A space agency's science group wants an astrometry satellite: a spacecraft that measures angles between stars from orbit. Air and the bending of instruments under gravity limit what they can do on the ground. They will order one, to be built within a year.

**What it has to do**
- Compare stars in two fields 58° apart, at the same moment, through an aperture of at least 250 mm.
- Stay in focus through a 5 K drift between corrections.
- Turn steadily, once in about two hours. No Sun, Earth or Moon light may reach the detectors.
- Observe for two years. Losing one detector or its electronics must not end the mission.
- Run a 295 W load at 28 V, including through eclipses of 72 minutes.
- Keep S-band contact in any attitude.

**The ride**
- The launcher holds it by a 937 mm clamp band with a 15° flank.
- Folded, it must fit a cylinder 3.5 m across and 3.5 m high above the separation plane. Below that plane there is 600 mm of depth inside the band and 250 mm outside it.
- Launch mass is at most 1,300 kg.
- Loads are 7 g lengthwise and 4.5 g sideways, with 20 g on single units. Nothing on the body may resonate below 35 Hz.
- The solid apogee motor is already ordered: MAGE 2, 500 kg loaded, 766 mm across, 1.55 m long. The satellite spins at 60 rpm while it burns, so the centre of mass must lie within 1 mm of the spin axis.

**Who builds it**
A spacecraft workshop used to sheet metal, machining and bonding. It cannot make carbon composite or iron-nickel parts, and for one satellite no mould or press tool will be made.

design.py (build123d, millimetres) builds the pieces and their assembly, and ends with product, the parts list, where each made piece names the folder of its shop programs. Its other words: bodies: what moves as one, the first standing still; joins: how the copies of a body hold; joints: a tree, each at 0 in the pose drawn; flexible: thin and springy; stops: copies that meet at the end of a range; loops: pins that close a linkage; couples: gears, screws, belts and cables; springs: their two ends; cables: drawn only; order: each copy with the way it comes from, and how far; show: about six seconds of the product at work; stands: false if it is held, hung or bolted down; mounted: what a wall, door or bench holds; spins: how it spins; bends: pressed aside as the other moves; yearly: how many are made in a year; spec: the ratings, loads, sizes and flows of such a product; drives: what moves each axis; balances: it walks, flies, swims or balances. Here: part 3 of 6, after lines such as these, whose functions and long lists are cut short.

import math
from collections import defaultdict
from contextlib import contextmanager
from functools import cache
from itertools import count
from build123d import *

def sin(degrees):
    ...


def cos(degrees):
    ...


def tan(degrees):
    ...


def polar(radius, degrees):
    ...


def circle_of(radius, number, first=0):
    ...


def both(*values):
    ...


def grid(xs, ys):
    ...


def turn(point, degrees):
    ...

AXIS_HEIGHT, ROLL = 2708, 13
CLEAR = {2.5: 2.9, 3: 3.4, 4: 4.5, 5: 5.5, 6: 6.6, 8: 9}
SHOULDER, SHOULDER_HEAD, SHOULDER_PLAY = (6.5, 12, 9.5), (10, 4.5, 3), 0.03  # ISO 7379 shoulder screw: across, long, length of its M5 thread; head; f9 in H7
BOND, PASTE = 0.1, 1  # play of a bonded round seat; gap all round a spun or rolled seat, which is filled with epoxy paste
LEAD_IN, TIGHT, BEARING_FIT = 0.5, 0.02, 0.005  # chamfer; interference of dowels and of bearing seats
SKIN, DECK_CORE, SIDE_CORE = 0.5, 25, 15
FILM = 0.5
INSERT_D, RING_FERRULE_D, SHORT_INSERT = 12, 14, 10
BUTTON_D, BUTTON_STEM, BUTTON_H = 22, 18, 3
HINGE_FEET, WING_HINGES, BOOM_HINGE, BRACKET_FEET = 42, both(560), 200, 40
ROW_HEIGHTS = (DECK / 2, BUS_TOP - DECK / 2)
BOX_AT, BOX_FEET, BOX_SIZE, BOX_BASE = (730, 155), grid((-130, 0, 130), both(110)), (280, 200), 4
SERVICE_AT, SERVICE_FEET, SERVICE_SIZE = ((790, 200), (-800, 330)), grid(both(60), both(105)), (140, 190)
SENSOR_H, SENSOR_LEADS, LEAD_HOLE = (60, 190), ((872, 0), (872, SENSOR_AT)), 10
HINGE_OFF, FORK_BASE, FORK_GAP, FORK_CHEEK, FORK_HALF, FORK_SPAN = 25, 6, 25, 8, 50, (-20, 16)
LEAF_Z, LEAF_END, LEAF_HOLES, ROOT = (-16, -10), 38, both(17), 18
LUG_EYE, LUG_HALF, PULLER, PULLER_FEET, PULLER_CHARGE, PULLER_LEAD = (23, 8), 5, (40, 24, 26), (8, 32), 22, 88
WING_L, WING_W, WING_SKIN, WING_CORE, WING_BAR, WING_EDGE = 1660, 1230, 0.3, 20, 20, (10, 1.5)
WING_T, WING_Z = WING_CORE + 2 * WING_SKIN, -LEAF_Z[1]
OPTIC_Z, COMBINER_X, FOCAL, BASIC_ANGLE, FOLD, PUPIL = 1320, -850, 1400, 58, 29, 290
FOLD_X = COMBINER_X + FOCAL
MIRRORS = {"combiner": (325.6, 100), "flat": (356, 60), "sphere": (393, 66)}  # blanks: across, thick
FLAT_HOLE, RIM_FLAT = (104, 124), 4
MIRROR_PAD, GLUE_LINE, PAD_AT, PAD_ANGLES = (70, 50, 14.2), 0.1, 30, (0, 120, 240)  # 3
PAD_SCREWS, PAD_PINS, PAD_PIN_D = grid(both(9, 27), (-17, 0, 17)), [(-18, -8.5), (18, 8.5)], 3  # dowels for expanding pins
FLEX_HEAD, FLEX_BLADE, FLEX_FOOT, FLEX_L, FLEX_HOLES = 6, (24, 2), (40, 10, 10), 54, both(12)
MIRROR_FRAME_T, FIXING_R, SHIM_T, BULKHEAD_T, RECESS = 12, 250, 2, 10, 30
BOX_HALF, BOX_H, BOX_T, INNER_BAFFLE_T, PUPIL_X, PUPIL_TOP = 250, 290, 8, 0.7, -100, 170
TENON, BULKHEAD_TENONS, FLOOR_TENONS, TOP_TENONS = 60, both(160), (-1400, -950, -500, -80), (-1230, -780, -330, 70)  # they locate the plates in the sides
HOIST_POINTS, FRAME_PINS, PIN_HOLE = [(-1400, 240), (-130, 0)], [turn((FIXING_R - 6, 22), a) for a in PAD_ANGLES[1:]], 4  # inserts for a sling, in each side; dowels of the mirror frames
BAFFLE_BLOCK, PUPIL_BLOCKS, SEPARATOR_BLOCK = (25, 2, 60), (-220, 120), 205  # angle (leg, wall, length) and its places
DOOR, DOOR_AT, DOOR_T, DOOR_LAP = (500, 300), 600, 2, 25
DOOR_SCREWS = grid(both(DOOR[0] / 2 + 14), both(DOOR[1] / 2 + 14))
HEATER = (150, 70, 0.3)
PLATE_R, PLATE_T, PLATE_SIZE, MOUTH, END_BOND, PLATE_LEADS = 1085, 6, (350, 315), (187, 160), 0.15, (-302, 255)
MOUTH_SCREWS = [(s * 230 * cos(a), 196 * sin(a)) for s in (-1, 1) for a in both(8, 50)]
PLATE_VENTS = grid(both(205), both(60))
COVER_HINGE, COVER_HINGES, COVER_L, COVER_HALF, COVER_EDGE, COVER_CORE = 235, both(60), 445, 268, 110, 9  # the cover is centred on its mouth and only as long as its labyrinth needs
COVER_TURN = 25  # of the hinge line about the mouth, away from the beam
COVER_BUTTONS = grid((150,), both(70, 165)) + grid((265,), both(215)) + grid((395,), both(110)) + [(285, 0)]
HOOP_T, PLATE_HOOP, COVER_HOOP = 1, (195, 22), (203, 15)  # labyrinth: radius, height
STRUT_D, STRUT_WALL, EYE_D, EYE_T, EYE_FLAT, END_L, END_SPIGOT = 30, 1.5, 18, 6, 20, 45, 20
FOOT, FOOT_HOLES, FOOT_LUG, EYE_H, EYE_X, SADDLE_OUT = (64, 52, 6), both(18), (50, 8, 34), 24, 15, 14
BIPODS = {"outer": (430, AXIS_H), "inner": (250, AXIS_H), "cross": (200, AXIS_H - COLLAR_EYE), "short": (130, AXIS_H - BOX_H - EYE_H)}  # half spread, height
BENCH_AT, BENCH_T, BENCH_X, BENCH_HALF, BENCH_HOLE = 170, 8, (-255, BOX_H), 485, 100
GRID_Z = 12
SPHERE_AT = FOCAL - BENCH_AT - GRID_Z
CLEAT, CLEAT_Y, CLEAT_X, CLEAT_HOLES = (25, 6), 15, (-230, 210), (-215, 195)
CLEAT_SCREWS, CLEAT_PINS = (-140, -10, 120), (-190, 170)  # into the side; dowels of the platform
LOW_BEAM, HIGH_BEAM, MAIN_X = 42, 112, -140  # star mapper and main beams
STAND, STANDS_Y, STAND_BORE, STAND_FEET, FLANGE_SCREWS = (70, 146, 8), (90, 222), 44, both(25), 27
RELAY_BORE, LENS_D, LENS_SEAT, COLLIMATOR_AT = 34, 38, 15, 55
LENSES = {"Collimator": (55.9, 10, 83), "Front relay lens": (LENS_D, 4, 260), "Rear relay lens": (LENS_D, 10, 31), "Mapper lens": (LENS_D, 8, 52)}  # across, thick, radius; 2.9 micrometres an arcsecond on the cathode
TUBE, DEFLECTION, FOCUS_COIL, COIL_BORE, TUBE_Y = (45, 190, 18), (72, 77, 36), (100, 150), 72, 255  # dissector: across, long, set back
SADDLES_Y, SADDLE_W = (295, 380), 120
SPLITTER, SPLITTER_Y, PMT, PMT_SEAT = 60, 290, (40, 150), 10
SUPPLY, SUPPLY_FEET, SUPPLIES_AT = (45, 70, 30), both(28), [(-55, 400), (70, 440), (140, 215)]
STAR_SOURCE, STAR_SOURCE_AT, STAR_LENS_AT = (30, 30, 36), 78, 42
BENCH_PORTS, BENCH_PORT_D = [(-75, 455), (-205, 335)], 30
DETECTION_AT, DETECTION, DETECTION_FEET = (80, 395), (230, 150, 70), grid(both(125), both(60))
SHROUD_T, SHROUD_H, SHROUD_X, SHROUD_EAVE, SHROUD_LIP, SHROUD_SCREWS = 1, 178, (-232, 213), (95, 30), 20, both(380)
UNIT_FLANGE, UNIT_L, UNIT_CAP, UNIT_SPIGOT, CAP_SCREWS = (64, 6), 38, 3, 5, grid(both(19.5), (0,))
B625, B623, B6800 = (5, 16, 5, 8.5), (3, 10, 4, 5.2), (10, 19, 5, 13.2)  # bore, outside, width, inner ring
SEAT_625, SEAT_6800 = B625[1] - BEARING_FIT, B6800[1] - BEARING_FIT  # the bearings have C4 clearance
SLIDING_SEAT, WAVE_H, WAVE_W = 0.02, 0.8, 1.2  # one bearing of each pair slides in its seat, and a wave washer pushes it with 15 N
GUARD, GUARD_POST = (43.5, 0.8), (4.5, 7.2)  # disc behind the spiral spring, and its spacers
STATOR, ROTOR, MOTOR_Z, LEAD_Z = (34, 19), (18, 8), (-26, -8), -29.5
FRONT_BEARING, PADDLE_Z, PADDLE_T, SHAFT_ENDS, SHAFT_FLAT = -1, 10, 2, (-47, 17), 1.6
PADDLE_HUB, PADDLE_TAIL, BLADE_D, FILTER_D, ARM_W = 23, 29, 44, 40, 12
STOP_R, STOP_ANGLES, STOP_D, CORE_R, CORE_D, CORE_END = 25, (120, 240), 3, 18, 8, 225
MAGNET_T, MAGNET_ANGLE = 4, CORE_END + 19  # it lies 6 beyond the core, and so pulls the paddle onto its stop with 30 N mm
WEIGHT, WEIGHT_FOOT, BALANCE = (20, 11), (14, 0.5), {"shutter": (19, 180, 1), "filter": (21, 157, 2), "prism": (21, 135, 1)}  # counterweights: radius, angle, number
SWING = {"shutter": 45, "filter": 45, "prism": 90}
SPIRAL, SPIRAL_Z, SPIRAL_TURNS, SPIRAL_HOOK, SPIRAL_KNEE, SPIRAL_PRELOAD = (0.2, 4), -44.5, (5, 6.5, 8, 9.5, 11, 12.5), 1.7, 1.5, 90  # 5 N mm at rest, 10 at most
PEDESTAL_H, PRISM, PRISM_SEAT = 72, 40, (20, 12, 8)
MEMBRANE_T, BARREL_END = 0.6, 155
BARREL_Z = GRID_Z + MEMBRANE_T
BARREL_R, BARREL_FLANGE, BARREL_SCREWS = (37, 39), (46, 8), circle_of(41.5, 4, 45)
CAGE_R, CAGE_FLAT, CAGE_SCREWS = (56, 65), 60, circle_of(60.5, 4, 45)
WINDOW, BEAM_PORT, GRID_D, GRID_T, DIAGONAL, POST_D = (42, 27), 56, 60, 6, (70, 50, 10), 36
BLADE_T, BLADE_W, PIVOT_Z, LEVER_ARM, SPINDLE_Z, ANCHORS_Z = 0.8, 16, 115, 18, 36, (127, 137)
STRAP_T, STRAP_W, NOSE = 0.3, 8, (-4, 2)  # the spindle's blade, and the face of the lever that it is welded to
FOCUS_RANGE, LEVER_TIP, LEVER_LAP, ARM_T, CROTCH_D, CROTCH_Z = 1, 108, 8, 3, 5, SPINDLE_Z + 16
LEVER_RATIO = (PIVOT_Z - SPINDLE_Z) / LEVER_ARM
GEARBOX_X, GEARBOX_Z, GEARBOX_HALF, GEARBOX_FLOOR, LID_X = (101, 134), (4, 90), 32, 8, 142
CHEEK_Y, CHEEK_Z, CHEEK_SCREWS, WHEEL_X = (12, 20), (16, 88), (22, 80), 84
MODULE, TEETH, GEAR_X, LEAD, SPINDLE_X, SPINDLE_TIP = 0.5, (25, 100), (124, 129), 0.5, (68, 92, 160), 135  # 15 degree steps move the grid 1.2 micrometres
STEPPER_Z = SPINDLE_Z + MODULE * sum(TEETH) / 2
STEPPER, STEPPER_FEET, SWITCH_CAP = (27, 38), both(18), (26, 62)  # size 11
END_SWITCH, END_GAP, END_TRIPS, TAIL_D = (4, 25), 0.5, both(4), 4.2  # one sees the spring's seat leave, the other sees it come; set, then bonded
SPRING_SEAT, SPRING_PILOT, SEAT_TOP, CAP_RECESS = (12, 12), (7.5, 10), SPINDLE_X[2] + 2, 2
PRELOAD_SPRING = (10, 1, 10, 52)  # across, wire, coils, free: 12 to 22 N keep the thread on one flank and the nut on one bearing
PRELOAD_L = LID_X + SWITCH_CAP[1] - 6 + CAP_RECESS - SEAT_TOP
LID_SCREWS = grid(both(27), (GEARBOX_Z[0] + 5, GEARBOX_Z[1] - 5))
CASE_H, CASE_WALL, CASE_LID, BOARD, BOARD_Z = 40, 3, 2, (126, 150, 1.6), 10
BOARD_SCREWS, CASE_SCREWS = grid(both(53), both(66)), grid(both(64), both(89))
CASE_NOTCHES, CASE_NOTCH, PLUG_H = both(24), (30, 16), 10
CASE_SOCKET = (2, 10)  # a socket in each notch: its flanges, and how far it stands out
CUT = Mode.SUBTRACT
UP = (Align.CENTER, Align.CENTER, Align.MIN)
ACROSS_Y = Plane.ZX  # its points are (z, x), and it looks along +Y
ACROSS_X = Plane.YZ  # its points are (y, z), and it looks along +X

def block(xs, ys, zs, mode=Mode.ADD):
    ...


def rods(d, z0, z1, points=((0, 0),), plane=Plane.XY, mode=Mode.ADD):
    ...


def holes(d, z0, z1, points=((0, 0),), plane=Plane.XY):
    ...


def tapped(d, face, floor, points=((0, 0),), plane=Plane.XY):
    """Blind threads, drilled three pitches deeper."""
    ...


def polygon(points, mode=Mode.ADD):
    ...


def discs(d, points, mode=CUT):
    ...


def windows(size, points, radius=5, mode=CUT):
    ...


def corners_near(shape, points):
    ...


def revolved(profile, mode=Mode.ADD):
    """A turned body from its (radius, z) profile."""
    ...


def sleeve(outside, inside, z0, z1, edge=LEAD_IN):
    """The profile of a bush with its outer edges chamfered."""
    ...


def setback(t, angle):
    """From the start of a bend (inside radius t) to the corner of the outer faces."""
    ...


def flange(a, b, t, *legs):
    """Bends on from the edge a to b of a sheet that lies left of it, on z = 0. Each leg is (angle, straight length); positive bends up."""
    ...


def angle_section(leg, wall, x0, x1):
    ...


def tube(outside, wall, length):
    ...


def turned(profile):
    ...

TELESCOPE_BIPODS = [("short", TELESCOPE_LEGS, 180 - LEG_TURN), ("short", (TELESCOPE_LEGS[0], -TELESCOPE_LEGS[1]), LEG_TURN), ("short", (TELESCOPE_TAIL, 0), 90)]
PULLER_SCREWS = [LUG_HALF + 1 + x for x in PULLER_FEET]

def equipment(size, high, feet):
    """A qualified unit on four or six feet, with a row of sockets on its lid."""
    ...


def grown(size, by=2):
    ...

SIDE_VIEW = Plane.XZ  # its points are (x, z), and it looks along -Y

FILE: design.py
def bipod_foot(hole):
    with BuildPart() as part:
        with BuildSketch():
            RectangleRounded(FOOT[0], FOOT[1], 8)
            discs(CLEAR[5], grid((0,), FOOT_HOLES))
        extrude(amount=FOOT[2])
        block(both(FOOT_LUG[0] / 2), both(FOOT_LUG[1] / 2), (0, FOOT_LUG[2]))
        holes(hole, -FOOT_LUG[1], FOOT_LUG[1], grid((EYE_H,), both(EYE_X)), ACROSS_Y)
    return part.part


@cache
def make_strut_foot():
    return bipod_foot(6)


@cache
def make_telescope_foot():
    """Its lug is reamed like the struts' eyes, and a shoulder screw through both leaves the telescope no play."""
    return bipod_foot(SHOULDER[0])


@cache
def make_strut_end():
    eye, r, spigot = EYE_D / 2, STRUT_D / 2, (STRUT_D - BOND) / 2 - STRUT_WALL
    with BuildPart() as part:
        revolved([(0, -eye), (eye - 2, -eye), (eye, 2 - eye), (eye, EYE_FLAT + 6), (r, END_L - 4), (r, END_L), (spigot, END_L), (spigot, END_L + END_SPIGOT - LEAD_IN),
                  (spigot - LEAD_IN, END_L + END_SPIGOT), (0, END_L + END_SPIGOT)])
        for side in (-1, 1):
            block(both(r), (side * EYE_T / 2, side * r), (-eye, EYE_FLAT), CUT)
        holes(SHOULDER[0], -r, r, plane=ACROSS_Y)
    return part.part


def strut_span(kind):
    spread, high = BIPODS[kind]
    return math.hypot(spread - 2 * EYE_X, high - EYE_H)


def strut(kind):
    return tube(STRUT_D, STRUT_WALL, strut_span(kind) - 2 * END_L)


@cache
def make_outer_strut():
    return strut("outer")


@cache
def make_inner_strut():
    return strut("inner")


@cache
def make_cross_strut():
    return strut("cross")


@cache
def make_short_strut():
    return strut("short")


COVER_PULLER_Y = COVER_L - WING_BAR / 2 + LUG_EYE[0] - COVER_HINGE


@cache
def make_front_plate():
    with BuildPart() as part:
        with BuildSketch():
            Ellipse(*PLATE_SIZE)
            Ellipse(*MOUTH, mode=CUT)
            discs(6, PLATE_VENTS)
            discs(CLEAR[4], MOUTH_SCREWS)
            with Locations(Rot(0, 0, -COVER_TURN)):
                discs(5, [(t + s, ROW_HEIGHTS[0] - WING_Z - COVER_HINGE) for t in COVER_HINGES for s in both(HINGE_FEET)])
                discs(CLEAR[4], [(-x, COVER_PULLER_Y) for x in PULLER_SCREWS])
                discs(LEAD_HOLE, grid((0,), PLATE_LEADS))
        extrude(amount=PLATE_T)
    return part.part


@cache
def make_plate_hoop():
    return tube(2 * PLATE_HOOP[0], HOOP_T, PLATE_HOOP[1])


@cache
def make_cover_hoop():
    return tube(2 * COVER_HOOP[0], HOOP_T, COVER_HOOP[1])


COVER_SCREWS = [(ROOT + WING_BAR / 2, t + s) for t in COVER_HINGES for s in LEAF_HOLES] + grid((COVER_L - WING_BAR / 2,), LEAF_HOLES)
COVER_OUTLINE = [(ROOT, -COVER_EDGE), (COVER_HINGE, -COVER_HALF), (COVER_L, -COVER_EDGE), (COVER_L, COVER_EDGE), (COVER_HINGE, COVER_HALF), (ROOT, COVER_EDGE)]


@cache
def make_cover_blanket():
    with BuildPart() as part:
        with BuildSketch() as face:
            polygon(COVER_OUTLINE)
            fillet(face.vertices(), 15)
            windows((2 * (LEAF_END + 2 - ROOT), 2 * FORK_GAP + 4), grid((ROOT,), COVER_HINGES), 1)
            windows((2 * WING_BAR + 2, 2 * FORK_GAP + 4), [(COVER_L, 0)], 1)
            discs(BUTTON_STEM + 0.5, COVER_BUTTONS)
        extrude(amount=FILM)
    return part.part


def cover_layer(thick):
    with BuildPart() as part:
        with BuildSketch() as face:
            polygon(COVER_OUTLINE)
            fillet(face.vertices(), 15)
            discs(INSERT_D + BOND, COVER_SCREWS)
        extrude(amount=thick)
    return part.part


@cache
def make_cover_skin():
    return cover_layer(SKIN)


@cache
def make_cover_core():
    return cover_layer(COVER_CORE)


# =============================================================== Mirrors: z out of the face, x up
def mirror_blank(kind, above):
    """Glass-ceramic, lightened by pockets in its back, with a flat on the rim for each pad."""
    across, thick = MIRRORS[kind]
    pitch = across / 5.6
    pockets = [p for p in circle_of(pitch, 6) + circle_of(2 * pitch, 6) + circle_of(2 * pitch * sin(60), 6, 30) + [(0, 0)] if kind != "flat" or math.hypot(*p) > 1.5 * pitch]
    with BuildSketch() as rim:
        Circle(across / 2)
        with PolarLocations(across / 2 - RIM_FLAT, len(PAD_ANGLES)):
            Rectangle(20, across, align=(Align.MIN, Align.CENTER), mode=CUT)
    extrude(rim.sketch.moved(Pos(0, 0, -thick)), thick + above)
    holes(pitch - 5, -thick, -50 if kind == "combiner" else -12, pockets)


@cache
def make_beam_combiner():
    """Two halves, each turned a quarter of the basic angle toward its own field. Their Schmidt figure, 0.6 micrometres deep, takes out the sphere's aberration.
    They stand 182 short of its centre of curvature, which moves the beam 2 on the figure at the field's corner."""
    across = MIRRORS["combiner"][0]
    with BuildPart() as part:
        mirror_blank("combiner", 50)
        for side in (-1, 1):
            with Locations(Rot(side * BASIC_ANGLE / 4, 0, 0) * Pos(side * across / 2, 0, 0)):
                Box(across, 2 * across, across, align=UP, mode=CUT)
    return part.part


@cache
def make_folding_mirror():
    with BuildPart() as part:
        mirror_blank("flat", 0)
        revolved([(0, 0), (FLAT_HOLE[0] / 2, 0), (FLAT_HOLE[1] / 2, -MIRRORS["flat"][1]), (0, -MIRRORS["flat"][1])], CUT)
    return part.part


@cache
def make_spherical_mirror():
    rim = MIRRORS["sphere"][0] / 2 + 5
    sag = 2 * FOCAL - math.sqrt(4 * FOCAL**2 - rim**2)
    with BuildPart() as part:
        mirror_blank("sphere", sag)
        with BuildSketch(Plane.XZ):
            with BuildLine():
                RadiusArc((0, 0), (rim, sag), -2 * FOCAL)
                Polyline((rim, sag), (rim, sag + 1), (0, sag + 1), (0, 0))
            make_face()
        revolve(axis=Axis.Z, mode=CUT)
        rods(30, -MIRRORS["sphere"][1] - 4, -12)  # lens for the stability test
    return part.part


@cache
def make_mirror_pad():
    with BuildPart() as part:
        with BuildSketch():
            RectangleRounded(MIRROR_PAD[0], MIRROR_PAD[1], 3)
        extrude(amount=-MIRROR_PAD[2])
        tapped(4, 0, -8, PAD_SCREWS)
        holes(PAD_PIN_D, -MIRROR_PAD[2], 0, PAD_PINS)
    return part.part


@cache
def make_flexure():
    neck, foot = -MIRROR_PAD[1] / 2, FLEX_FOOT[1] - FLEX_L
    with BuildPart() as part:
        with BuildSketch() as plan:
            RectangleRounded(MIRROR_PAD[0], MIRROR_PAD[1], 3)
            Rectangle(FLEX_BLADE[0], FLEX_L, align=(Align.CENTER, Align.MAX))
            polygon([(x, y) for x, y in zip(both(FLEX_FOOT[0] / 2) + both(-FLEX_FOOT[0] / 2), (-FLEX_L, -FLEX_L, foot, foot))])
            fillet(corners_near(plan, grid(both(FLEX_BLADE[0] / 2), (neck, foot))), 4.5)
        extrude(amount=FLEX_FOOT[2])
        block(both(MIRROR_PAD[0]), (neck, -neck), (FLEX_HEAD, FLEX_FOOT[2]), CUT)
        block(both(MIRROR_PAD[0]), (foot, neck), (FLEX_BLADE[1], FLEX_FOOT[2]), CUT)
        holes(CLEAR[4], 0, FLEX_HEAD, PAD_SCREWS)
        holes(PAD_PIN_D, 0, FLEX_HEAD, PAD_PINS)
        holes(5, -FLEX_L, foot, grid((FLEX_FOOT[2] / 2,), FLEX_HOLES), ACROSS_Y)
    return part.part


def pad_face(kind):
    return MIRRORS[kind][0] / 2 - RIM_FLAT + GLUE_LINE + MIRROR_PAD[2]


def flexure_screws(kind):
    return [turn((pad_face(kind) + FLEX_FOOT[2] / 2, y), a) for a in PAD_ANGLES for y in FLEX_HOLES]


def frame_depth(kind):
    """From a mirror's face back to the front of its frame."""
    return MIRRORS[kind][1] - PAD_AT + FLEX_L


FIXINGS = circle_of(FIXING_R, len(PAD_ANGLES))


def mirror_frame(kind):
    with BuildPart() as part:
        with BuildSketch() as face:
            polygon([turn((FIXING_R + 14, y), a) for a in PAD_ANGLES for y in both(36)])
            fillet(face.vertices(), 10)
            if kind == "flat":
                Circle(pad_face(kind) + 20)
            Circle(80, mode=CUT)
            discs(CLEAR[5], flexure_screws(kind) + FIXINGS)
            discs(PIN_HOLE, FRAME_PINS)
        extrude(amount=MIRROR_FRAME_T)
    return part.part


@cache
def make_combiner_frame():
    return mirror_frame("combiner")


@cache
def make_flat_frame():
    return mirror_frame("flat")


@cache
def make_sphere_frame():
    return mirror_frame("sphere")


@cache
def make_shim():
    return tube(20, (20 - CLEAR[5]) / 2, SHIM_T)


# =============================================================== Telescope box, about the middle of the folding mirror
BOX_IN = BOX_H - BOX_T
BOX_TAIL = -FOCAL - frame_depth("combiner") - RECESS
BOX_CROWN = SPHERE_AT + frame_depth("sphere") + RECESS  # along the folded beam
BOX_NOSE = BENCH_AT - BENCH_T
CROTCH = BOX_H / tan(FOLD / 2)
FLOOR_END = (BOX_NOSE - BOX_H * sin(FOLD)) / cos(FOLD)
SEPARATOR_X = (-FOCAL + 60, PUPIL_X - FOLD_X)


def folded(s, up):
    """A point s along the folded beam toward the spherical mirror, and up from it."""
    return turn((-s, up), -FOLD)


SIDE_INSERTS = HOIST_POINTS + [folded(CLEAT_Y - BOX_NOSE, x) for x in CLEAT_SCREWS]


def tenons(places):
    with Locations(*grid(places, (0,))):
        Box(TENON, 2 * (BOX_HALF + BOX_T), BOX_T, align=UP)


@cache
def make_telescope_side():
    middle = {kind: frame_depth(kind) - SHIM_T - BULKHEAD_T / 2 for kind in MIRRORS}
    slots = [Location(turn((x, y), angle), angle) for x, angle in ((-FOCAL - middle["combiner"], 0), (-SPHERE_AT - middle["sphere"], -FOLD), (middle["flat"], -FOLD / 2)) for y in BULKHEAD_TENONS]
    with BuildPart() as part:
        with BuildSketch():
            polygon([(BOX_TAIL, -BOX_H), (FLOOR_END, -BOX_H), folded(-BOX_NOSE, BOX_H), folded(BOX_CROWN, BOX_H), folded(BOX_CROWN, -BOX_H), (-CROTCH, BOX_H), (BOX_TAIL, BOX_H)])
            with Locations(((BOX_HALF + BOX_T / 2) / tan(BASIC_ANGLE / 2) - FOCAL, 0)):
                Ellipse((PUPIL / 2 + 10) / sin(BASIC_ANGLE / 2), PUPIL / 2 + 10, mode=CUT)
            with Locations(*slots):
                Rectangle(BULKHEAD_T + BOND, TENON + BOND, mode=CUT)
            with Locations(*((x, -BOX_H) for x in FLOOR_TENONS), *(Location(folded(-x, BOX_H), -FOLD) for x in TOP_TENONS)):
                Rectangle(TENON + BOND, 2 * BOX_T, mode=CUT)
            discs(INSERT_D + BOND, SIDE_INSERTS)
        extrude(amount=BOX_T)
    return part.part


def box_panel(x0, x1):
    block((x0, x1), both(BOX_HALF), (0, BOX_T))


HEAD_SCREWS = [(x - FOLD_X + dx, y + dy) for _, (x, y), heading in TELESCOPE_BIPODS for dx, dy in (turn((0, s), heading) for s in FOOT_HOLES)]


@cache
def make_telescope_floor():
    with BuildPart() as part:
        box_panel(BOX_TAIL, FLOOR_END)
        tenons(FLOOR_TENONS)
        holes(CLEAR[5], 0, BOX_T, HEAD_SCREWS)
    return part.part


@cache
def make_telescope_roof():
    with BuildPart() as part:
        box_panel(BOX_TAIL, -CROTCH)
    return part.part


@cache
def make_telescope_throat():
    with BuildPart() as part:
        box_panel(-BOX_CROWN, -CROTCH)
    return part.part


@cache
def make_telescope_top():
    with BuildPart() as part:
        with BuildSketch():
            polygon([(-BOX_CROWN, -BOX_HALF), (BOX_NOSE, -BOX_HALF), (BOX_NOSE, BOX_HALF), (-BOX_CROWN, BOX_HALF)])
            with Locations(*grid(TOP_TENONS, (0,))):
                Rectangle(TENON, 2 * (BOX_HALF + BOX_T))
            windows(DOOR, [(-DOOR_AT, 0)], 30)
            discs(INSERT_D + BOND, [(x - DOOR_AT, y) for x, y in DOOR_SCREWS])
        extrude(amount=BOX_T)
    return part.part


@cache
def make_telescope_door():
    with BuildPart() as part:
        with BuildSketch():
            RectangleRounded(*grown(DOOR, 2 * DOOR_LAP), 10)
            discs(CLEAR[5], DOOR_SCREWS)
        extrude(amount=DOOR_T)
    return part.part


def bulkhead(kind, half_height):
    with BuildPart() as part:
        with BuildSketch():
            Rectangle(2 * half_height, 2 * BOX_HALF)
            with Locations(*grid(BULKHEAD_TENONS, (0,))):
                Rectangle(TENON, 2 * (BOX_HALF + BOX_T))
            Circle(MIRRORS[kind][0] / 2 + 5, mode=CUT)
            with PolarLocations(0, len(PAD_ANGLES)):
                RectangleRounded(pad_face(kind) + 16, MIRROR_PAD[0] + 10, 5, align=(Align.MIN, Align.CENTER), mode=CUT)
            discs(INSERT_D + BOND, FIXINGS)
            discs(PIN_HOLE, FRAME_PINS)
        extrude(amount=BULKHEAD_T)
    return part.part


@cache
def make_end_bulkhead():
    return bulkhead("sphere", BOX_IN)


@cache
def make_fold_bulkhead():
    return bulkhead("flat", math.floor((BOX_IN - frame_depth("flat") * sin(FOLD / 2)) / cos(FOLD / 2)))


@cache
def make_mirror_cover():
    with BuildPart() as part:
        Box(2 * BOX_H, 2 * (BOX_HALF + BOX_T), DOOR_T, align=UP)
    return part.part


@cache
def make_pupil_baffle():
    with BuildPart() as part:
        with BuildSketch():
            polygon([(-BOX_IN, -BOX_HALF), (PUPIL_TOP, -BOX_HALF), (PUPIL_TOP, BOX_HALF), (-BOX_IN, BOX_HALF)])
            Circle(PUPIL / 2 + 5, mode=CUT)
        extrude(amount=INNER_BAFFLE_T)
    return part.part


@cache
def make_separator_baffle():
    with BuildPart() as part:
        block(SEPARATOR_X, both(BOX_HALF), (0, INNER_BAFFLE_T))
    return part.part


@cache
def make_baffle_block():
    with BuildPart() as part:
        angle_section(*BAFFLE_BLOCK[:2], *both(BAFFLE_BLOCK[2] / 2))
    return part.part


@cache
def make_heater_mat():
    with BuildPart() as part:
        Box(*HEATER, align=UP)
    return part.part


@cache
def make_bench_cleat():
    with BuildPart() as part:
        angle_section(*CLEAT, *CLEAT_X)
        holes(5, 0, CLEAT[1], grid(CLEAT_HOLES, (CLEAT_Y,)))
        holes(PIN_HOLE, 0, CLEAT[1], [(CLEAT_PINS[1], CLEAT_Y)])
        holes(CLEAR[5], 0, CLEAT[1], grid((CLEAT_Y,), CLEAT_SCREWS), ACROSS_Y)
    return part.part

# =============================================================== Focal plane
STAND_YS = [y + STAND[2] / 2 for y in STANDS_Y]
SADDLE_FEET, SPLITTER_FEET = both(40), both(20)
STAND_SCREWS = [(x + s, y) for x in (0, MAIN_X) for s in STAND_FEET for y in both(*STAND_YS)] + [(MAIN_X + s, y) for s in SADDLE_FEET for y in both(*SADDLES_Y)] \
    + grid(SPLITTER_FEET, both(SPLITTER_Y)) + grid([MAIN_X + s for s in both(FLANGE_SCREWS)], (0,))
BENCH_SCREWS = grid(CLEAT_HOLES, both(BOX_HALF + BOX_T + CLEAT_Y))
BENCH_PINS = grid(CLEAT_PINS[:1], (BOX_HALF + BOX_T + CLEAT_Y,)) + grid(CLEAT_PINS[1:], (-BOX_HALF - BOX_T - CLEAT_Y,))
DETECTION_SCREWS = [(DETECTION_AT[0] + x, s * DETECTION_AT[1] + y) for s in (-1, 1) for x, y in DETECTION_FEET]
SHROUD_HOLES = grid((SHROUD_X[0] - SHROUD_LIP / 2 - 2, SHROUD_X[1] + SHROUD_LIP / 2 + 2), SHROUD_SCREWS)


@cache
def make_focal_platform():
    with BuildPart() as part:
        with BuildSketch():
            windows((BENCH_X[1] - BENCH_X[0], 2 * BENCH_HALF), [(sum(BENCH_X) / 2, 0)], 10, Mode.ADD)
            Circle(BENCH_HOLE / 2, mode=CUT)
            discs(BENCH_PORT_D, [(x, s * y) for x, y in BENCH_PORTS for s in (-1, 1)])
            discs(LEAD_HOLE, grid((0,), both(STAR_SOURCE_AT)))
            discs(3, [(x + dx, s * y) for x, y in SUPPLIES_AT for dx in SUPPLY_FEET for s in (-1, 1)])
            discs(CLEAR[4], STAND_SCREWS + CAGE_SCREWS)
            discs(CLEAR[5], BENCH_SCREWS)
            discs(PIN_HOLE + TIGHT, BENCH_PINS)
            discs(5, DETECTION_SCREWS)
            discs(4, SHROUD_HOLES)
        extrude(amount=BENCH_T)
    return part.part


@cache
def make_relay_stand():
    with BuildPart() as part:
        with BuildSketch() as face:
            Rectangle(STAND[0], STAND[1], align=(Align.CENTER, Align.MIN))
            fillet(face.vertices().group_by(Axis.Y)[-1], 15)
            discs(STAND_BORE, grid((0,), (LOW_BEAM, HIGH_BEAM)))
            discs(3, grid(both(FLANGE_SCREWS), (LOW_BEAM, HIGH_BEAM)))
        extrude(amount=STAND[2])
        tapped(4, 0, 10, grid((STAND[2] / 2,), STAND_FEET), ACROSS_Y)
    return part.part


RELAY_L = STANDS_Y[1] + STAND[2] - STANDS_Y[0]


@cache
def make_relay_tube():
    r, bore, seat = (STAND_BORE - BOND) / 2, RELAY_BORE / 2, (LENS_D + BOND) / 2
    return turned([(seat, 0), (r - LEAD_IN, 0), (r, LEAD_IN), (r, RELAY_L - LEAD_IN), (r - LEAD_IN, RELAY_L), (seat, RELAY_L), (seat, RELAY_L - LENS_SEAT),
                   (bore, RELAY_L - LENS_SEAT), (bore, LENS_SEAT), (seat, LENS_SEAT)])


@cache
def make_lens(name):
    across, thick, radius = LENSES[name]
    edge = (across / 2, thick - radius + math.sqrt(radius**2 - across**2 / 4))
    with BuildPart() as part:
        with BuildSketch(Plane.XZ):
            with BuildLine():
                Polyline((0, thick), (0, 0), (across / 2, 0), edge)
                RadiusArc(edge, (0, thick), -radius)
            make_face()
        revolve(axis=Axis.Z)
    return part.part


@cache
def make_detector_saddle():
    with BuildPart() as part:
        with BuildSketch():
            Rectangle(SADDLE_W, HIGH_BEAM, align=(Align.CENTER, Align.MIN))
            discs(SADDLE_W, [(0, HIGH_BEAM)], Mode.ADD)
            discs(FOCUS_COIL[0] + BOND, [(0, HIGH_BEAM)])
            windows((56, 30), [(0, 30)], 10)
        extrude(amount=STAND[2])
        tapped(4, 0, 10, grid((STAND[2] / 2,), SADDLE_FEET), ACROSS_Y)
    return part.part


@cache
def make_focus_coil():
    return tube(FOCUS_COIL[0], (FOCUS_COIL[0] - COIL_BORE - BOND) / 2, FOCUS_COIL[1])


@cache
def make_deflection_coil():
    return tube(DEFLECTION[0], (DEFLECTION[0] - TUBE[0] - BOND) / 2, DEFLECTION[1])


@cache
def make_dissector_tube():
    return turned(sleeve(TUBE[0], 0, 0, TUBE[1], 2))


@cache
def make_splitter_block():
    """The beam comes in along y; the dichroic plate passes one colour on and turns the other toward x."""
    a = SPLITTER / 2
    with BuildPart() as part:
        block(both(a), both(a), (0, LOW_BEAM + 24))
        with BuildSketch(Plane.XY.offset(LOW_BEAM + 24)):
            RectangleRounded(SPLITTER - 2 * PMT_SEAT - 4, SPLITTER - 2 * PMT_SEAT - 4, 6)
        extrude(amount=-42, mode=CUT)
        holes(28, -a, a, [(LOW_BEAM, 0)], ACROSS_Y)
        holes(28, 0, a, [(0, LOW_BEAM)], ACROSS_X)
        holes(PMT[0] + BOND, a - PMT_SEAT, a, [(LOW_BEAM, 0)], ACROSS_Y)
        holes(PMT[0] + BOND, -a, PMT_SEAT - a, [(LOW_BEAM, 0)], ACROSS_Y)
        holes(PMT[0] + BOND, a - PMT_SEAT, a, [(0, LOW_BEAM)], ACROSS_X)
        tapped(4, 0, 10, grid(SPLITTER_FEET, (0,)))
    return part.part


@cache
def make_dichroic():
    with BuildPart() as part:
        Box(40, 4, 36, align=UP)
    return part.part


@cache
def make_photomultiplier():
    return turned(sleeve(PMT[0], 0, 0, PMT[1], 1))


@cache
def make_detector_supply():
    with BuildPart() as part:
        Box(*SUPPLY, align=UP)
        fillet(part.edges().filter_by(Axis.Z), 3)
        with BuildSketch():
            SlotCenterToCenter(2 * SUPPLY_FEET[1], 10)
            discs(CLEAR[3], grid(SUPPLY_FEET, (0,)))
        extrude(amount=BOX_BASE)
    return part.part


@cache
def make_star_source():
    """It shines past the grid's baffle at the lens in the spherical mirror's middle, which returns its stars to the grid."""
    high, reach = STAR_SOURCE[2], STAR_SOURCE_AT - STAR_LENS_AT
    with BuildPart() as part:
        Box(*STAR_SOURCE, align=UP)
        block(both(5), (0, reach + 5), (high - 12, high))
        rods(8, high, high + 6, [(0, reach)])
    return part.part


@cache
def make_detection_box():
    return equipment(DETECTION[:2], DETECTION[2], DETECTION_FEET)


SHROUD_OUTLINE = [(SHROUD_X[0], 0), (SHROUD_X[1], 0), (SHROUD_X[1], SHROUD_H - (SHROUD_X[1] - SHROUD_EAVE[0]) * tan(SHROUD_EAVE[1])), (SHROUD_EAVE[0], SHROUD_H), (SHROUD_X[0], SHROUD_H)]
SHROUD_HALF = BENCH_HALF - BOX_T


@cache
def make_focal_cover():
    t, (eave, slope), knee = SHROUD_T, SHROUD_EAVE, SHROUD_OUTLINE[2][1]
    x0, x1, square = SHROUD_X[0] + setback(t, 90), eave - setback(t, slope), setback(t, 90)
    with BuildPart() as part:
        block((x0, x1), both(SHROUD_HALF), (0, t))
        flange((x0, SHROUD_HALF), (x0, -SHROUD_HALF), t, (-90, SHROUD_H - 2 * square), (90, SHROUD_LIP))
        flange((x1, -SHROUD_HALF), (x1, SHROUD_HALF), t, (-slope, (SHROUD_X[1] - eave) / cos(slope) - setback(t, slope) - setback(t, 90 - slope)),
               (slope - 90, knee - setback(t, 90 - slope) - square), (90, SHROUD_LIP))
        holes(CLEAR[4], t - SHROUD_H, 2 * t - SHROUD_H, SHROUD_HOLES)
    return part.part


@cache
def make_focal_cover_end():
    with BuildPart() as part:
        with BuildSketch():
            polygon(SHROUD_OUTLINE)
        extrude(amount=BOX_T)
    return part.part


# =============================================================== Two-position unit
REAR_BEARING = -UNIT_L
FLANGE_HOLES = grid((0,), both(FLANGE_SCREWS))
STOP_PINS = [polar(STOP_R, a) for a in STOP_ANGLES]


@cache
def make_unit_housing():
    r, bore, seat, (across, thick) = (STAND_BORE - BOND) / 2, STATOR[0] / 2, SEAT_625 / 2, UNIT_FLANGE
    lip = FRONT_BEARING + B625[2]
    with BuildPart() as part:
        revolved([(bore + LEAD_IN, -UNIT_L), (r - LEAD_IN, -UNIT_L), (r, LEAD_IN - UNIT_L), (r, 0), (across / 2, 0), (across / 2, thick - LEAD_IN), (across / 2 - LEAD_IN, thick), (seat - 1.5, thick),
                  (seat - 1.5, lip), (seat, lip), (seat, FRONT_BEARING - 3), (seat + LEAD_IN, FRONT_BEARING - 3 - LEAD_IN), (bore - 3, FRONT_BEARING - 3 - LEAD_IN), (bore - 3, MOTOR_Z[1]), (bore, MOTOR_Z[1]),
                  (bore, LEAD_IN - UNIT_L)])
        holes(CLEAR[3], 0, thick, FLANGE_HOLES)
        holes(STOP_D, 0, thick, STOP_PINS)
        holes(CORE_D + BOND, thick - MAGNET_T, thick, [polar(CORE_R, MAGNET_ANGLE)])
        tapped(2.5, -UNIT_L, 6 - UNIT_L, CAP_SCREWS)
        holes(4, 0, r, [(LEAD_Z, 0)], ACROSS_Y)  # the motor's lead
    return part.part


def spiral_line():
    """The spring's middle line: a leg in the shaft's slot, a knee, half turns that grow, and a hook round the post."""
    with BuildLine(mode=Mode.PRIVATE) as line:
        x = SPIRAL_TURNS[0] - 0.5
        Line((-2, 0), (x - SPIRAL_KNEE, 0))
        CenterArc((x - SPIRAL_KNEE, SPIRAL_KNEE), SPIRAL_KNEE, -90, 90)
        for k, radius in enumerate(SPIRAL_TURNS):
            CenterArc((x - radius * (-1) ** k, SPIRAL_KNEE), radius, 180 * (k % 2), 180)
            x -= 2 * radius * (-1) ** k
        CenterArc((x + SPIRAL_HOOK, SPIRAL_KNEE), SPIRAL_HOOK, 180, -270)
    return line.wire()


SPIRAL_POST = (SPIRAL_TURNS[0] - 0.5 - 2 * sum(r * (-1) ** k for k, r in enumerate(SPIRAL_TURNS)) + SPIRAL_HOOK, -SPIRAL_KNEE)
SPIRAL_TURN = 90  # on the shaft


@cache
def make_spiral_spring():
    middle = spiral_line()
    with BuildPart() as part:
        with BuildSketch():
            with BuildLine():
                add(middle)
                offset(amount=SPIRAL[0] / 2)
            make_face()
        extrude(amount=SPIRAL[1] / 2, both=True)
    return part.part


@cache
def make_unit_cap():
    r, spigot, seat, back = (STAND_BORE - BOND) / 2, (STATOR[0] - 0.04) / 2, (B625[1] + SLIDING_SEAT) / 2, -UNIT_L - UNIT_CAP
    with BuildPart() as part:
        revolved([(seat - 1.5, back), (r - LEAD_IN, back), (r, back + LEAD_IN), (r, -UNIT_L), (spigot, -UNIT_L), (spigot, UNIT_SPIGOT - UNIT_L - LEAD_IN), (spigot - LEAD_IN, UNIT_SPIGOT - UNIT_L),
                  (seat + 0.3, UNIT_SPIGOT - UNIT_L), (seat, UNIT_SPIGOT - UNIT_L - 0.3), (seat, REAR_BEARING - WAVE_H), (seat - 1.5, REAR_BEARING - WAVE_H)])
        holes(CLEAR[2.5], back, -UNIT_L, CAP_SCREWS)
        holes(STOP_D, back, -UNIT_L, [turn(SPIRAL_POST, SPIRAL_TURN)])
    return part.part


@cache
def make_wave_washer(size):
    return tube(size[1] - 0.2, WAVE_W, WAVE_H)


@cache
def make_spring_guard():
    """It keeps the spiral spring in its slot and on its post."""
    with BuildPart() as part:
        with BuildSketch():
            Circle(GUARD[0] / 2)
            discs(CLEAR[2.5], CAP_SCREWS)
        extrude(amount=GUARD[1])
    return part.part


@cache
def make_guard_spacer():
    return turned(sleeve(GUARD_POST[0], CLEAR[2.5], 0, GUARD_POST[1], 0.2))


def shaft_profile():
    journal, body, (tail, nose), rear = (B625[0] + BEARING_FIT) / 2, ROTOR[1] / 2, SHAFT_ENDS, REAR_BEARING + B625[2]
    return [(0, tail), (journal - 0.3, tail), (journal, tail + 0.3), (journal, rear), (body - 0.3, rear), (body, rear + 0.3), (body, FRONT_BEARING - 0.3), (body - 0.3, FRONT_BEARING),
            (journal, FRONT_BEARING), (journal, PADDLE_Z - 0.7), (journal - 0.2, PADDLE_Z - 0.5), (2, PADDLE_Z - 0.5), (2, nose - LEAD_IN), (2 - LEAD_IN, nose), (0, nose)]


@cache
def make_unit_shaft():
    journal, (tail, nose) = B625[0], SHAFT_ENDS
    with BuildPart() as part:
        revolved(shaft_profile())
        block((SHAFT_FLAT, journal), both(journal), (PADDLE_Z - 0.5, nose), CUT)
        block(both(0.2), both(journal), (tail, SPIRAL_Z + SPIRAL[1] / 2), CUT)
    return part.part


@cache
def make_paddle_spacer():
    return turned(sleeve(ROTOR[1], B625[0] + 0.1, FRONT_BEARING + B625[2], PADDLE_Z, 0.2))


@cache
def make_stator():
    return tube(STATOR[0] - BOND / 2, (STATOR[0] - BOND / 2 - STATOR[1]) / 2, MOTOR_Z[1] - MOTOR_Z[0])


@cache
def make_rotor():
    return tube(ROTOR[0], (ROTOR[0] - ROTOR[1] - BOND / 2) / 2, MOTOR_Z[1] - MOTOR_Z[0])


def paddle(kind):
    """Its tail lies against one stop pin, and meets the other after the swing."""
    swing, arm, side = SWING[kind], HIGH_BEAM - LOW_BEAM, STOP_D / 2
    first, last = STOP_ANGLES[0], STOP_ANGLES[1] - swing
    blades = {"shutter": [0], "filter": [0, -swing], "prism": []}[kind]
    with BuildPart() as part:
        with BuildSketch():
            Circle(PADDLE_TAIL)
            polygon([turn((8, side), first), turn((40, side), first), polar(45, (first + last) / 2), turn((40, -side), last), turn((8, -side), last)], Mode.INTERSECT)
            Circle(PADDLE_HUB)
            for angle in blades:
                Rectangle(arm, ARM_W, angle, align=(Align.MIN, Align.CENTER))
                discs(BLADE_D, [polar(arm, angle)], Mode.ADD)
                if kind == "filter":
                    discs(FILTER_D - 6, [polar(arm, angle)])
            discs(CORE_D + BOND, [polar(CORE_R, CORE_END - swing)])
            with BuildSketch(mode=CUT):
                Circle(2.05)
                polygon([(SHAFT_FLAT + 0.05, -3), (3, -3), (3, 3), (SHAFT_FLAT + 0.05, 3)], CUT)
        extrude(amount=PADDLE_T)
    return part.part


@cache
def make_shutter_paddle():
    return paddle("shutter")


@cache
def make_filter_paddle():
    return paddle("filter")


@cache
def make_prism_paddle():
    return paddle("prism")


@cache
def make_iron_core():
    """Soft iron."""
    return turned(sleeve(CORE_D, 0, UNIT_FLANGE[1] + LEAD_IN, PADDLE_Z + PADDLE_T, 0.3))


@cache
def make_counterweight():
    (foot, step), r, top = WEIGHT_FOOT, WEIGHT[0] / 2, WEIGHT_FOOT[1] + WEIGHT[1]
    return turned([(0, 0), (foot / 2, 0), (foot / 2, step), (r, step), (r, top), (0, top)])


@cache
def make_filter_glass():
    return turned(sleeve(FILTER_D, 0, 0, 2, 0.2))


@cache
def make_prism_seat():
    return turned(sleeve(PRISM_SEAT[0], PRISM_SEAT[1], 0, PRISM_SEAT[2]))


@cache
def make_switching_prism():
    """Its long face is silvered: the edge of the field meets it at 42.3 degrees, under the 43.3 of total reflection."""
    a = PRISM / 2
    with BuildPart() as part:
        with BuildSketch():
            polygon([(-a, -a), (a, -a), (a, a)])
        extrude(amount=PRISM)
    return part.part


@cache
def make_prism_pedestal():
    with BuildPart() as part:
        revolved(sleeve(UNIT_FLANGE[0], STAND_BORE, 0, PEDESTAL_H))
        tapped(4, 0, 10, grid(both(FLANGE_SCREWS), (0,)))
        tapped(3, PEDESTAL_H, PEDESTAL_H - 8, FLANGE_HOLES)
        holes(12, 0, UNIT_FLANGE[0], [(PEDESTAL_H + LEAD_Z, 0)], ACROSS_Y)
    return part.part


# =============================================================== Refocus mechanism
LOWER_SEAT = CAGE_FLAT - LEVER_ARM


@cache
def make_refocus_foot():
    with BuildPart() as part:
        revolved(sleeve(2 * CAGE_R[1], 2 * CAGE_R[0], 0, GRID_Z))
        holes(CLEAR[4], 0, GRID_Z, CAGE_SCREWS)
    return part.part


@cache
def make_membrane():
    """Two rings of slots leave curved leaves between rim and hub."""
    with BuildPart() as part:
        with BuildSketch():
            Circle(CAGE_R[1])
            Circle(BARREL_R[0], mode=CUT)
            for radius, first in ((BARREL_FLANGE[0] + 1.5, 0), (CAGE_R[0] - 1.5, 90)):
                for start in (first, first + 180):
                    SlotArc(Edge.make_circle(radius, Plane.XY, start + 6, start + 174), 3, mode=CUT)
            discs(CLEAR[4], CAGE_SCREWS)
            discs(CLEAR[3], BARREL_SCREWS)
        extrude(amount=MEMBRANE_T)
    return part.part


def beam_windows(r):
    with BuildSketch(ACROSS_Y) as side:
        windows(WINDOW[::-1], [(LOW_BEAM, 0)], 5, Mode.ADD)
    extrude(side.sketch, r, both=True, mode=CUT)
    holes(BEAM_PORT, -r, 0, [(0, HIGH_BEAM)], ACROSS_X)


CHEEK_MID = sum(CHEEK_Y) / 2
CHEEK_HOLES = grid(both(CHEEK_MID), CHEEK_SCREWS)


@cache
def make_refocus_frame():
    """Its front is square to the barrel."""
    with BuildPart() as part:
        revolved(sleeve(2 * CAGE_R[1], 2 * CAGE_R[0], BARREL_Z, BARREL_END))
        block((CAGE_FLAT, CAGE_R[1]), both(CAGE_R[1]), (0, BARREL_END), CUT)
        beam_windows(CAGE_R[1])
        with BuildSketch(ACROSS_X):
            RectangleRounded(BLADE_W + 8, 2 * (ANCHORS_Z[0] - 5), 4.5)  # the linkage slides in along this slot
        extrude(amount=CAGE_FLAT, mode=CUT)
        holes(3, 0, CAGE_FLAT, CHEEK_HOLES + grid((0,), ANCHORS_Z), ACROSS_X)
        tapped(4, BARREL_Z, BARREL_Z + 12, CAGE_SCREWS)
        tapped(4, BARREL_END, BARREL_END - 10, CAGE_SCREWS)
    return part.part


@cache
def make_grid_barrel():
    (bore, r), (rim, thick) = BARREL_R, BARREL_FLANGE
    land = ANCHORS_Z[0] - 5
    with BuildPart() as part:
        revolved([(bore, BARREL_Z), (rim, BARREL_Z), (rim, BARREL_Z + thick), (r, BARREL_Z + thick), (r, land), (rim, land), (rim, BARREL_END), (bore, BARREL_END)])
        block((LOWER_SEAT, rim), both(rim), (land, BARREL_END - thick), CUT)
        beam_windows(rim)
        holes(3, 0, rim, grid((0,), ANCHORS_Z), ACROSS_X)
        holes(3, BARREL_Z, BARREL_Z + thick, BARREL_SCREWS)
        tapped(3, BARREL_END, BARREL_END - 8, BARREL_SCREWS)
    return part.part


MOUNT_T = 4


@cache
def make_grid_mount():
    """Clamps the front membrane, carries the grid, and runs out in the grid's baffle."""
    rim, seat, nose = BARREL_FLANGE[0], (GRID_D + BOND) / 2, -BENCH_T - 6
    with BuildPart() as part:
        revolved([(seat - 3, nose), (seat - 1, nose), (seat + 3, GRID_Z - MOUNT_T), (rim, GRID_Z - MOUNT_T), (rim, GRID_Z), (BARREL_R[0] - 1, GRID_Z), (BARREL_R[0] - 1, GRID_Z + GRID_T), (seat, GRID_Z + GRID_T),
                  (seat, GRID_Z), (seat - 3, GRID_Z)])
        holes(CLEAR[3], GRID_Z - MOUNT_T, GRID_Z, BARREL_SCREWS)
    return part.part


@cache
def make_grid():
    """The slits lie on the focal surface, which is convex by 0.09 over the field; it is drawn flat."""
    with BuildPart() as part:
        revolved(sleeve(GRID_D, 0, 0, GRID_T, 0.3))
        block(both(11), both(11), (0, 0.1), CUT)  # the field of 2,688 slits
    return part.part


@cache
def make_pick_off_prism():
    high = LOW_BEAM - GRID_Z - GRID_T
    with BuildPart() as part:
        with BuildSketch(ACROSS_X):
            polygon([(13, 0), (25, 0), (25, high + 6), (13, high - 6)])
        extrude(amount=11, both=True)
    return part.part


DIAGONAL_BACK = Plane((0, 0, HIGH_BEAM + DIAGONAL[2] / cos(45)), x_dir=(-1, 0, 1), z_dir=(-1, 0, -1))
POST_BASE = BARREL_END + MEMBRANE_T
POST_PROFILE = [(0, HIGH_BEAM - 10), (POST_D / 2, HIGH_BEAM - 10), (POST_D / 2, POST_BASE), (BARREL_FLANGE[0], POST_BASE), (BARREL_FLANGE[0], POST_BASE + MOUNT_T), (0, POST_BASE + MOUNT_T)]


@cache
def make_diagonal_mount():
    with BuildPart() as part:
        revolved(POST_PROFILE)
        with Locations(DIAGONAL_BACK.location):
            Box(2 * POST_D, 2 * POST_D, POST_D, align=UP, mode=CUT)
        holes(CLEAR[3], POST_BASE, POST_BASE + MOUNT_T, BARREL_SCREWS)
    return part.part


@cache
def make_diagonal_mirror():
    with BuildPart() as part:
        with BuildSketch():
            Ellipse(DIAGONAL[0] / 2, DIAGONAL[1] / 2)
        extrude(amount=DIAGONAL[2])
    return part.part


NOSE_X = (CAGE_FLAT + LOWER_SEAT) / 2


@cache
def make_focus_lever():
    """The narrow V. Seen along y; its sketch has x and z of the focal plane."""
    nose, root, upper, lower = SPINDLE_Z + STRAP_T / 2, CROTCH_Z, CAGE_FLAT, LOWER_SEAT + BLADE_T
    knee = LEVER_TIP - LEVER_LAP
    with BuildPart() as part:
        with BuildSketch(SIDE_VIEW) as side:
            polygon([(NOSE_X + NOSE[0], nose), (NOSE_X + NOSE[1], nose), (NOSE_X + 4, root - 4), (upper, knee), (upper, LEVER_TIP), (upper - ARM_T, LEVER_TIP), (upper - ARM_T, knee),
                     (NOSE_X + CROTCH_D / 2, root), (NOSE_X - CROTCH_D / 2, root), (lower + ARM_T, knee), (lower + ARM_T, LEVER_TIP), (lower, LEVER_TIP), (lower, knee), (NOSE_X - 4, root - 4)])
            discs(CROTCH_D, [(NOSE_X, root)])
        extrude(amount=BLADE_W / 2, both=True)
    return part.part


@cache
def make_linkage_blade():
    with BuildPart() as part:
        with BuildSketch():
            polygon([(-BLADE_W / 2, LEVER_TIP - LEVER_LAP + 2), (BLADE_W / 2, LEVER_TIP - LEVER_LAP + 2), (BLADE_W / 2, ANCHORS_Z[1] + 5), (-BLADE_W / 2, ANCHORS_Z[1] + 5)])
            discs(CLEAR[3], grid((0,), ANCHORS_Z))
        extrude(amount=BLADE_T)
    return part.part


BLADE_SCREW_X = SPINDLE_X[0] + 5


@cache
def make_spindle_blade():
    with BuildPart() as part:
        with BuildSketch():
            with Locations((NOSE_X + NOSE[0], 0)):
                Rectangle(BLADE_SCREW_X + 4 - NOSE_X - NOSE[0], STRAP_W, align=(Align.MIN, Align.CENTER))
            discs(CLEAR[2.5], [(BLADE_SCREW_X, 0)])
        extrude(amount=STRAP_T)
    return part.part


@cache
def make_actuator_cheek():
    """Its slot guides a wheel of the spindle."""
    with BuildPart() as part:
        with BuildSketch():
            polygon([(CAGE_FLAT, CHEEK_Z[0]), (GEARBOX_X[0], CHEEK_Z[0]), (GEARBOX_X[0], CHEEK_Z[1]), (CAGE_FLAT, CHEEK_Z[1])])
            with Locations((WHEEL_X, SPINDLE_Z)):
                SlotCenterToCenter(2 * FOCUS_RANGE * LEVER_RATIO, B623[1] + 0.06, mode=CUT)
            windows((24, 24), [(WHEEL_X - 3, 60)], 5)
        extrude(amount=CHEEK_Y[1] - CHEEK_Y[0])
        holes(CLEAR[4], CAGE_FLAT, GEARBOX_X[0], grid(CHEEK_SCREWS, ((CHEEK_Y[1] - CHEEK_Y[0]) / 2,)), ACROSS_X)
    return part.part


# The actuator's pieces stand along z, which is the focal plane's x; their x is its y, and their y its z.
GEARBOX_MID, GEARBOX_L = sum(GEARBOX_Z) / 2, GEARBOX_Z[1] - GEARBOX_Z[0]
NUT_SEATS = (GEARBOX_X[0] + GEARBOX_FLOOR - B6800[2], GEARBOX_X[1])
SPINDLE_AT, STEPPER_AT = [(0, SPINDLE_Z)], [(0, STEPPER_Z)]


@cache
def make_actuator_housing():
    floor = GEARBOX_X[0] + GEARBOX_FLOOR
    with BuildPart() as part:
        with BuildSketch(Plane.XY.offset(GEARBOX_X[0])):
            windows((2 * GEARBOX_HALF, GEARBOX_L), [(0, GEARBOX_MID)], 4, Mode.ADD)
        extrude(amount=GEARBOX_X[1] - GEARBOX_X[0])
        with BuildSketch(Plane.XY.offset(floor)):
            windows((2 * GEARBOX_HALF - 6, GEARBOX_L - 22), [(0, GEARBOX_MID)], 6, Mode.ADD)
            windows((44, GEARBOX_L - 6), [(0, GEARBOX_MID)], 6, Mode.ADD)
        extrude(amount=GEARBOX_X[1] - floor, mode=CUT)
        holes(SEAT_6800, NUT_SEATS[0], floor, SPINDLE_AT)
        holes(B6800[1] - 3, GEARBOX_X[0], floor, SPINDLE_AT)
        holes(CLEAR[3], GEARBOX_X[0], floor, CHEEK_HOLES)
        tapped(3, GEARBOX_X[1], GEARBOX_X[1] - 8, LID_SCREWS)
    return part.part


@cache
def make_actuator_lid():
    with BuildPart() as part:
        with BuildSketch(Plane.XY.offset(GEARBOX_X[1])):
            windows((2 * GEARBOX_HALF, GEARBOX_L), [(0, GEARBOX_MID)], 4, Mode.ADD)
            discs(B6800[1] - 3, SPINDLE_AT + STEPPER_AT)
            discs(CLEAR[3], LID_SCREWS)
            discs(3, grid(STEPPER_FEET, (STEPPER_Z,)))
        extrude(amount=LID_X - GEARBOX_X[1])
        holes(B6800[1] + SLIDING_SEAT, NUT_SEATS[1], NUT_SEATS[1] + B6800[2] + WAVE_H, SPINDLE_AT)
    return part.part


BACKLASH, PINION_W = 0.03, 7


def gear_outline(teeth):
    """Involute teeth of 20 degrees, one of them on +x."""
    pitch = MODULE * teeth / 2
    base, root, tip = pitch * cos(20), pitch - 1.25 * MODULE, pitch + MODULE

    def half_tooth(r):
        roll = math.acos(min(base / r, 1))
        return math.degrees((math.pi * MODULE / 2 - BACKLASH) / (2 * pitch) + tan(20) - math.radians(20) - math.tan(roll) + roll)

    radii = [root, max(base, pitch - MODULE / 2), pitch, tip]
    return [polar(r, 360 * k / teeth + side * half_tooth(r)) for k in range(teeth) for side in (-1, 1) for r in radii[::-side]]


@cache
def make_gear_nut():
    journal, low, high = (B6800[0] + BEARING_FIT) / 2, NUT_SEATS[0] + B6800[2], NUT_SEATS[1]
    with BuildPart() as part:
        revolved([(2.5, NUT_SEATS[0]), (journal - 0.3, NUT_SEATS[0]), (journal, NUT_SEATS[0] + 0.3), (journal, low), (journal + 1.2, low), (journal + 1.2, high), (journal, high), (journal, high + B6800[2] - 0.3),
                  (journal - 0.3, high + B6800[2]), (3, high + B6800[2]), (3, NUT_SEATS[0] + 12), (2.5, NUT_SEATS[0] + 12)])
        with BuildSketch(Plane.XY.offset(GEAR_X[0])):
            polygon(gear_outline(TEETH[1]))
            Circle(3, mode=CUT)
        extrude(amount=GEAR_X[1] - GEAR_X[0])
    return part.part


@cache
def make_pinion():
    with BuildPart() as part:
        with BuildSketch():
            polygon(gear_outline(TEETH[0]))
            Circle(1.99, mode=CUT)
        extrude(amount=PINION_W)
    return part.part


@cache
def make_spindle():
    """M5 x 0.5 between a tail for the preload spring and a head that carries the guide wheels' axle and the blade."""
    low, neck, top = SPINDLE_X
    with BuildPart() as part:
        revolved([(0, low), (5, low), (5, neck - LEAD_IN), (4.5, neck), (2.5, neck), (2.5, SPINDLE_TIP - 0.4), (TAIL_D / 2, SPINDLE_TIP), (TAIL_D / 2, top), (0, top)])
        block(both(5), (-5, STRAP_T / 2), (low, BLADE_SCREW_X + 5), CUT)
        holes(B623[0], -5, 5, [(0, WHEEL_X)], ACROSS_X)
        holes(2.5, 0, 5, [(BLADE_SCREW_X, 0)], ACROSS_Y)
    return part.part


@cache
def make_stepper():
    with BuildPart() as part:
        with BuildSketch():
            SlotCenterToCenter(2 * STEPPER_FEET[1], 10)
            discs(CLEAR[3], grid(STEPPER_FEET, (0,)))
        extrude(amount=3)
        rods(STEPPER[0], 0, STEPPER[1])
        rods(B6800[1] - 3.04, -2, 0)
        holes(4.05, -2, STEPPER[1] - 4)
    return part.part


@cache
def make_stepper_shaft():
    return turned(sleeve(4, 0, GEAR_X[0] - 1 - LID_X, STEPPER[1] - 4.05, 0.3))


@cache
def make_switch_cap():
    r, high, roof, nest = SWITCH_CAP[0] / 2, SWITCH_CAP[1], SWITCH_CAP[1] - 6, PRELOAD_SPRING[0] / 2 + 0.25
    with BuildPart() as part:
        revolved([(r - 4, 0), (r, 0), (r, high - 1), (r - 1, high), (0, high), (0, roof + CAP_RECESS), (nest, roof + CAP_RECESS), (nest, roof), (r - 4, roof)])
        for side, trip in zip((-1, 1), END_TRIPS):
            holes(END_SWITCH[0] + BOND, 0, side * r, [(0, SEAT_TOP + trip - LID_X)], ACROSS_X)
    return part.part


@cache
def make_spring_seat():
    """It sits on the spindle's tail."""
    r, low, pilot, top, bore, tail = SPRING_SEAT[0] / 2, -SPRING_SEAT[1], SPRING_PILOT[0] / 2, SPRING_PILOT[1], (TAIL_D + BOND) / 2, SPINDLE_X[2] - SEAT_TOP
    return turned([(bore, low), (r - LEAD_IN, low), (r, low + LEAD_IN), (r, 0), (pilot, 0), (pilot, top - LEAD_IN), (pilot - LEAD_IN, top), (0, top), (0, tail), (bore, tail)])


@cache
def make_preload_spring():
    return tube(*PRELOAD_SPRING[:2], PRELOAD_L)


@cache
def make_end_switch():
    return turned(sleeve(END_SWITCH[0], 0, 0, END_SWITCH[1], 0.2))


# =============================================================== Mechanism drive box
@cache
def make_drive_case():
    inside = grown(SERVICE_SIZE, -2 * CASE_WALL)
    with BuildPart() as part:
        with BuildSketch():
            RectangleRounded(SERVICE_SIZE[0], 2 * SERVICE_FEET[-1][1] + 20, 6)
            discs(CLEAR[5], SERVICE_FEET)
        extrude(amount=BOX_BASE)
        with BuildSketch():
            RectangleRounded(*SERVICE_SIZE, 6)
        extrude(amount=CASE_H)
        with BuildSketch(Plane.XY.offset(BOX_BASE)):
            RectangleRounded(inside[0], inside[1] - 18, 8)
            RectangleRounded(inside[0] - 18, inside[1], 8)
        extrude(amount=CASE_H, mode=CUT)
        rods(8, 0, BOARD_Z, BOARD_SCREWS)
        for x in CASE_NOTCHES:
            block((x - CASE_NOTCH[0] / 2, x + CASE_NOTCH[0] / 2), both(SERVICE_SIZE[1]), (CASE_H - CASE_NOTCH[1], CASE_H), CUT)
        holes(3, 0, BOARD_Z, BOARD_SCREWS)
        tapped(3, CASE_H, CASE_H - 8, CASE_SCREWS)
    return part.part


@cache
def make_drive_lid():
    with BuildPart() as part:
        with BuildSketch():
            RectangleRounded(*SERVICE_SIZE, 6)
            discs(CLEAR[3], CASE_SCREWS)
        extrude(amount=CASE_LID)
    return part.part


@cache
def make_case_socket():
    """It slides into a notch of the wall, under the lid. The harness is parted here."""
    (wide, high), (lip, proud) = CASE_NOTCH, CASE_SOCKET
    with BuildPart() as part:
        block(both(wide / 2 - BOND / 2), (-CASE_WALL - lip, proud), (0, high))
        for y in (-CASE_WALL - lip, BOND):
            block(both(wide / 2 + lip), (y, y + lip - BOND), (0, high))
    return part.part


@cache
def make_drive_board():
    with BuildPart() as part:
        with BuildSketch():
            Rectangle(BOARD[0], BOARD[1])
            discs(3.2, BOARD_SCREWS)
        extrude(amount=BOARD[2])
    return part.part


# =============================================================== Where each copy stands, what holds it, and the order of assembly
SAT = Pos(0, 0, AXIS_HEIGHT) * Rot(ROLL, 0, 0) * Plane(origin=(0, 0, 0), x_dir=(0, 0, -1), z_dir=(1, 0, 0)).location
HOME, FLIP, STAND_UP, FACE_X = Location(), Rot(180, 0, 0), Rot(90, 0, 0), ACROSS_X.location
at, bodies, pending = defaultdict(list), defaultdict(list, body=[]), [[]]
joins, joints, stops, springs, bends, drives, couples, loops, cables = ([] for _ in range(9))


def point(frame, *xyz):
    return [round(v, 4) for v in (SAT * frame * Pos(*xyz)).position]


def heading(frame, *xyz):
    return [round(v, 6) for v in ((SAT * frame * Pos(*xyz)).position - (SAT * frame).position).normalized()]


def on(frame, points, z=0, turned_by=HOME):
    return [frame * Pos(x, y, z) * turned_by for x, y in points]


def bay(angle):
    return Rot(0, 0, angle)


def wall(angle, r):
    return bay(angle) * Pos(r, 0, 0) * FACE_X
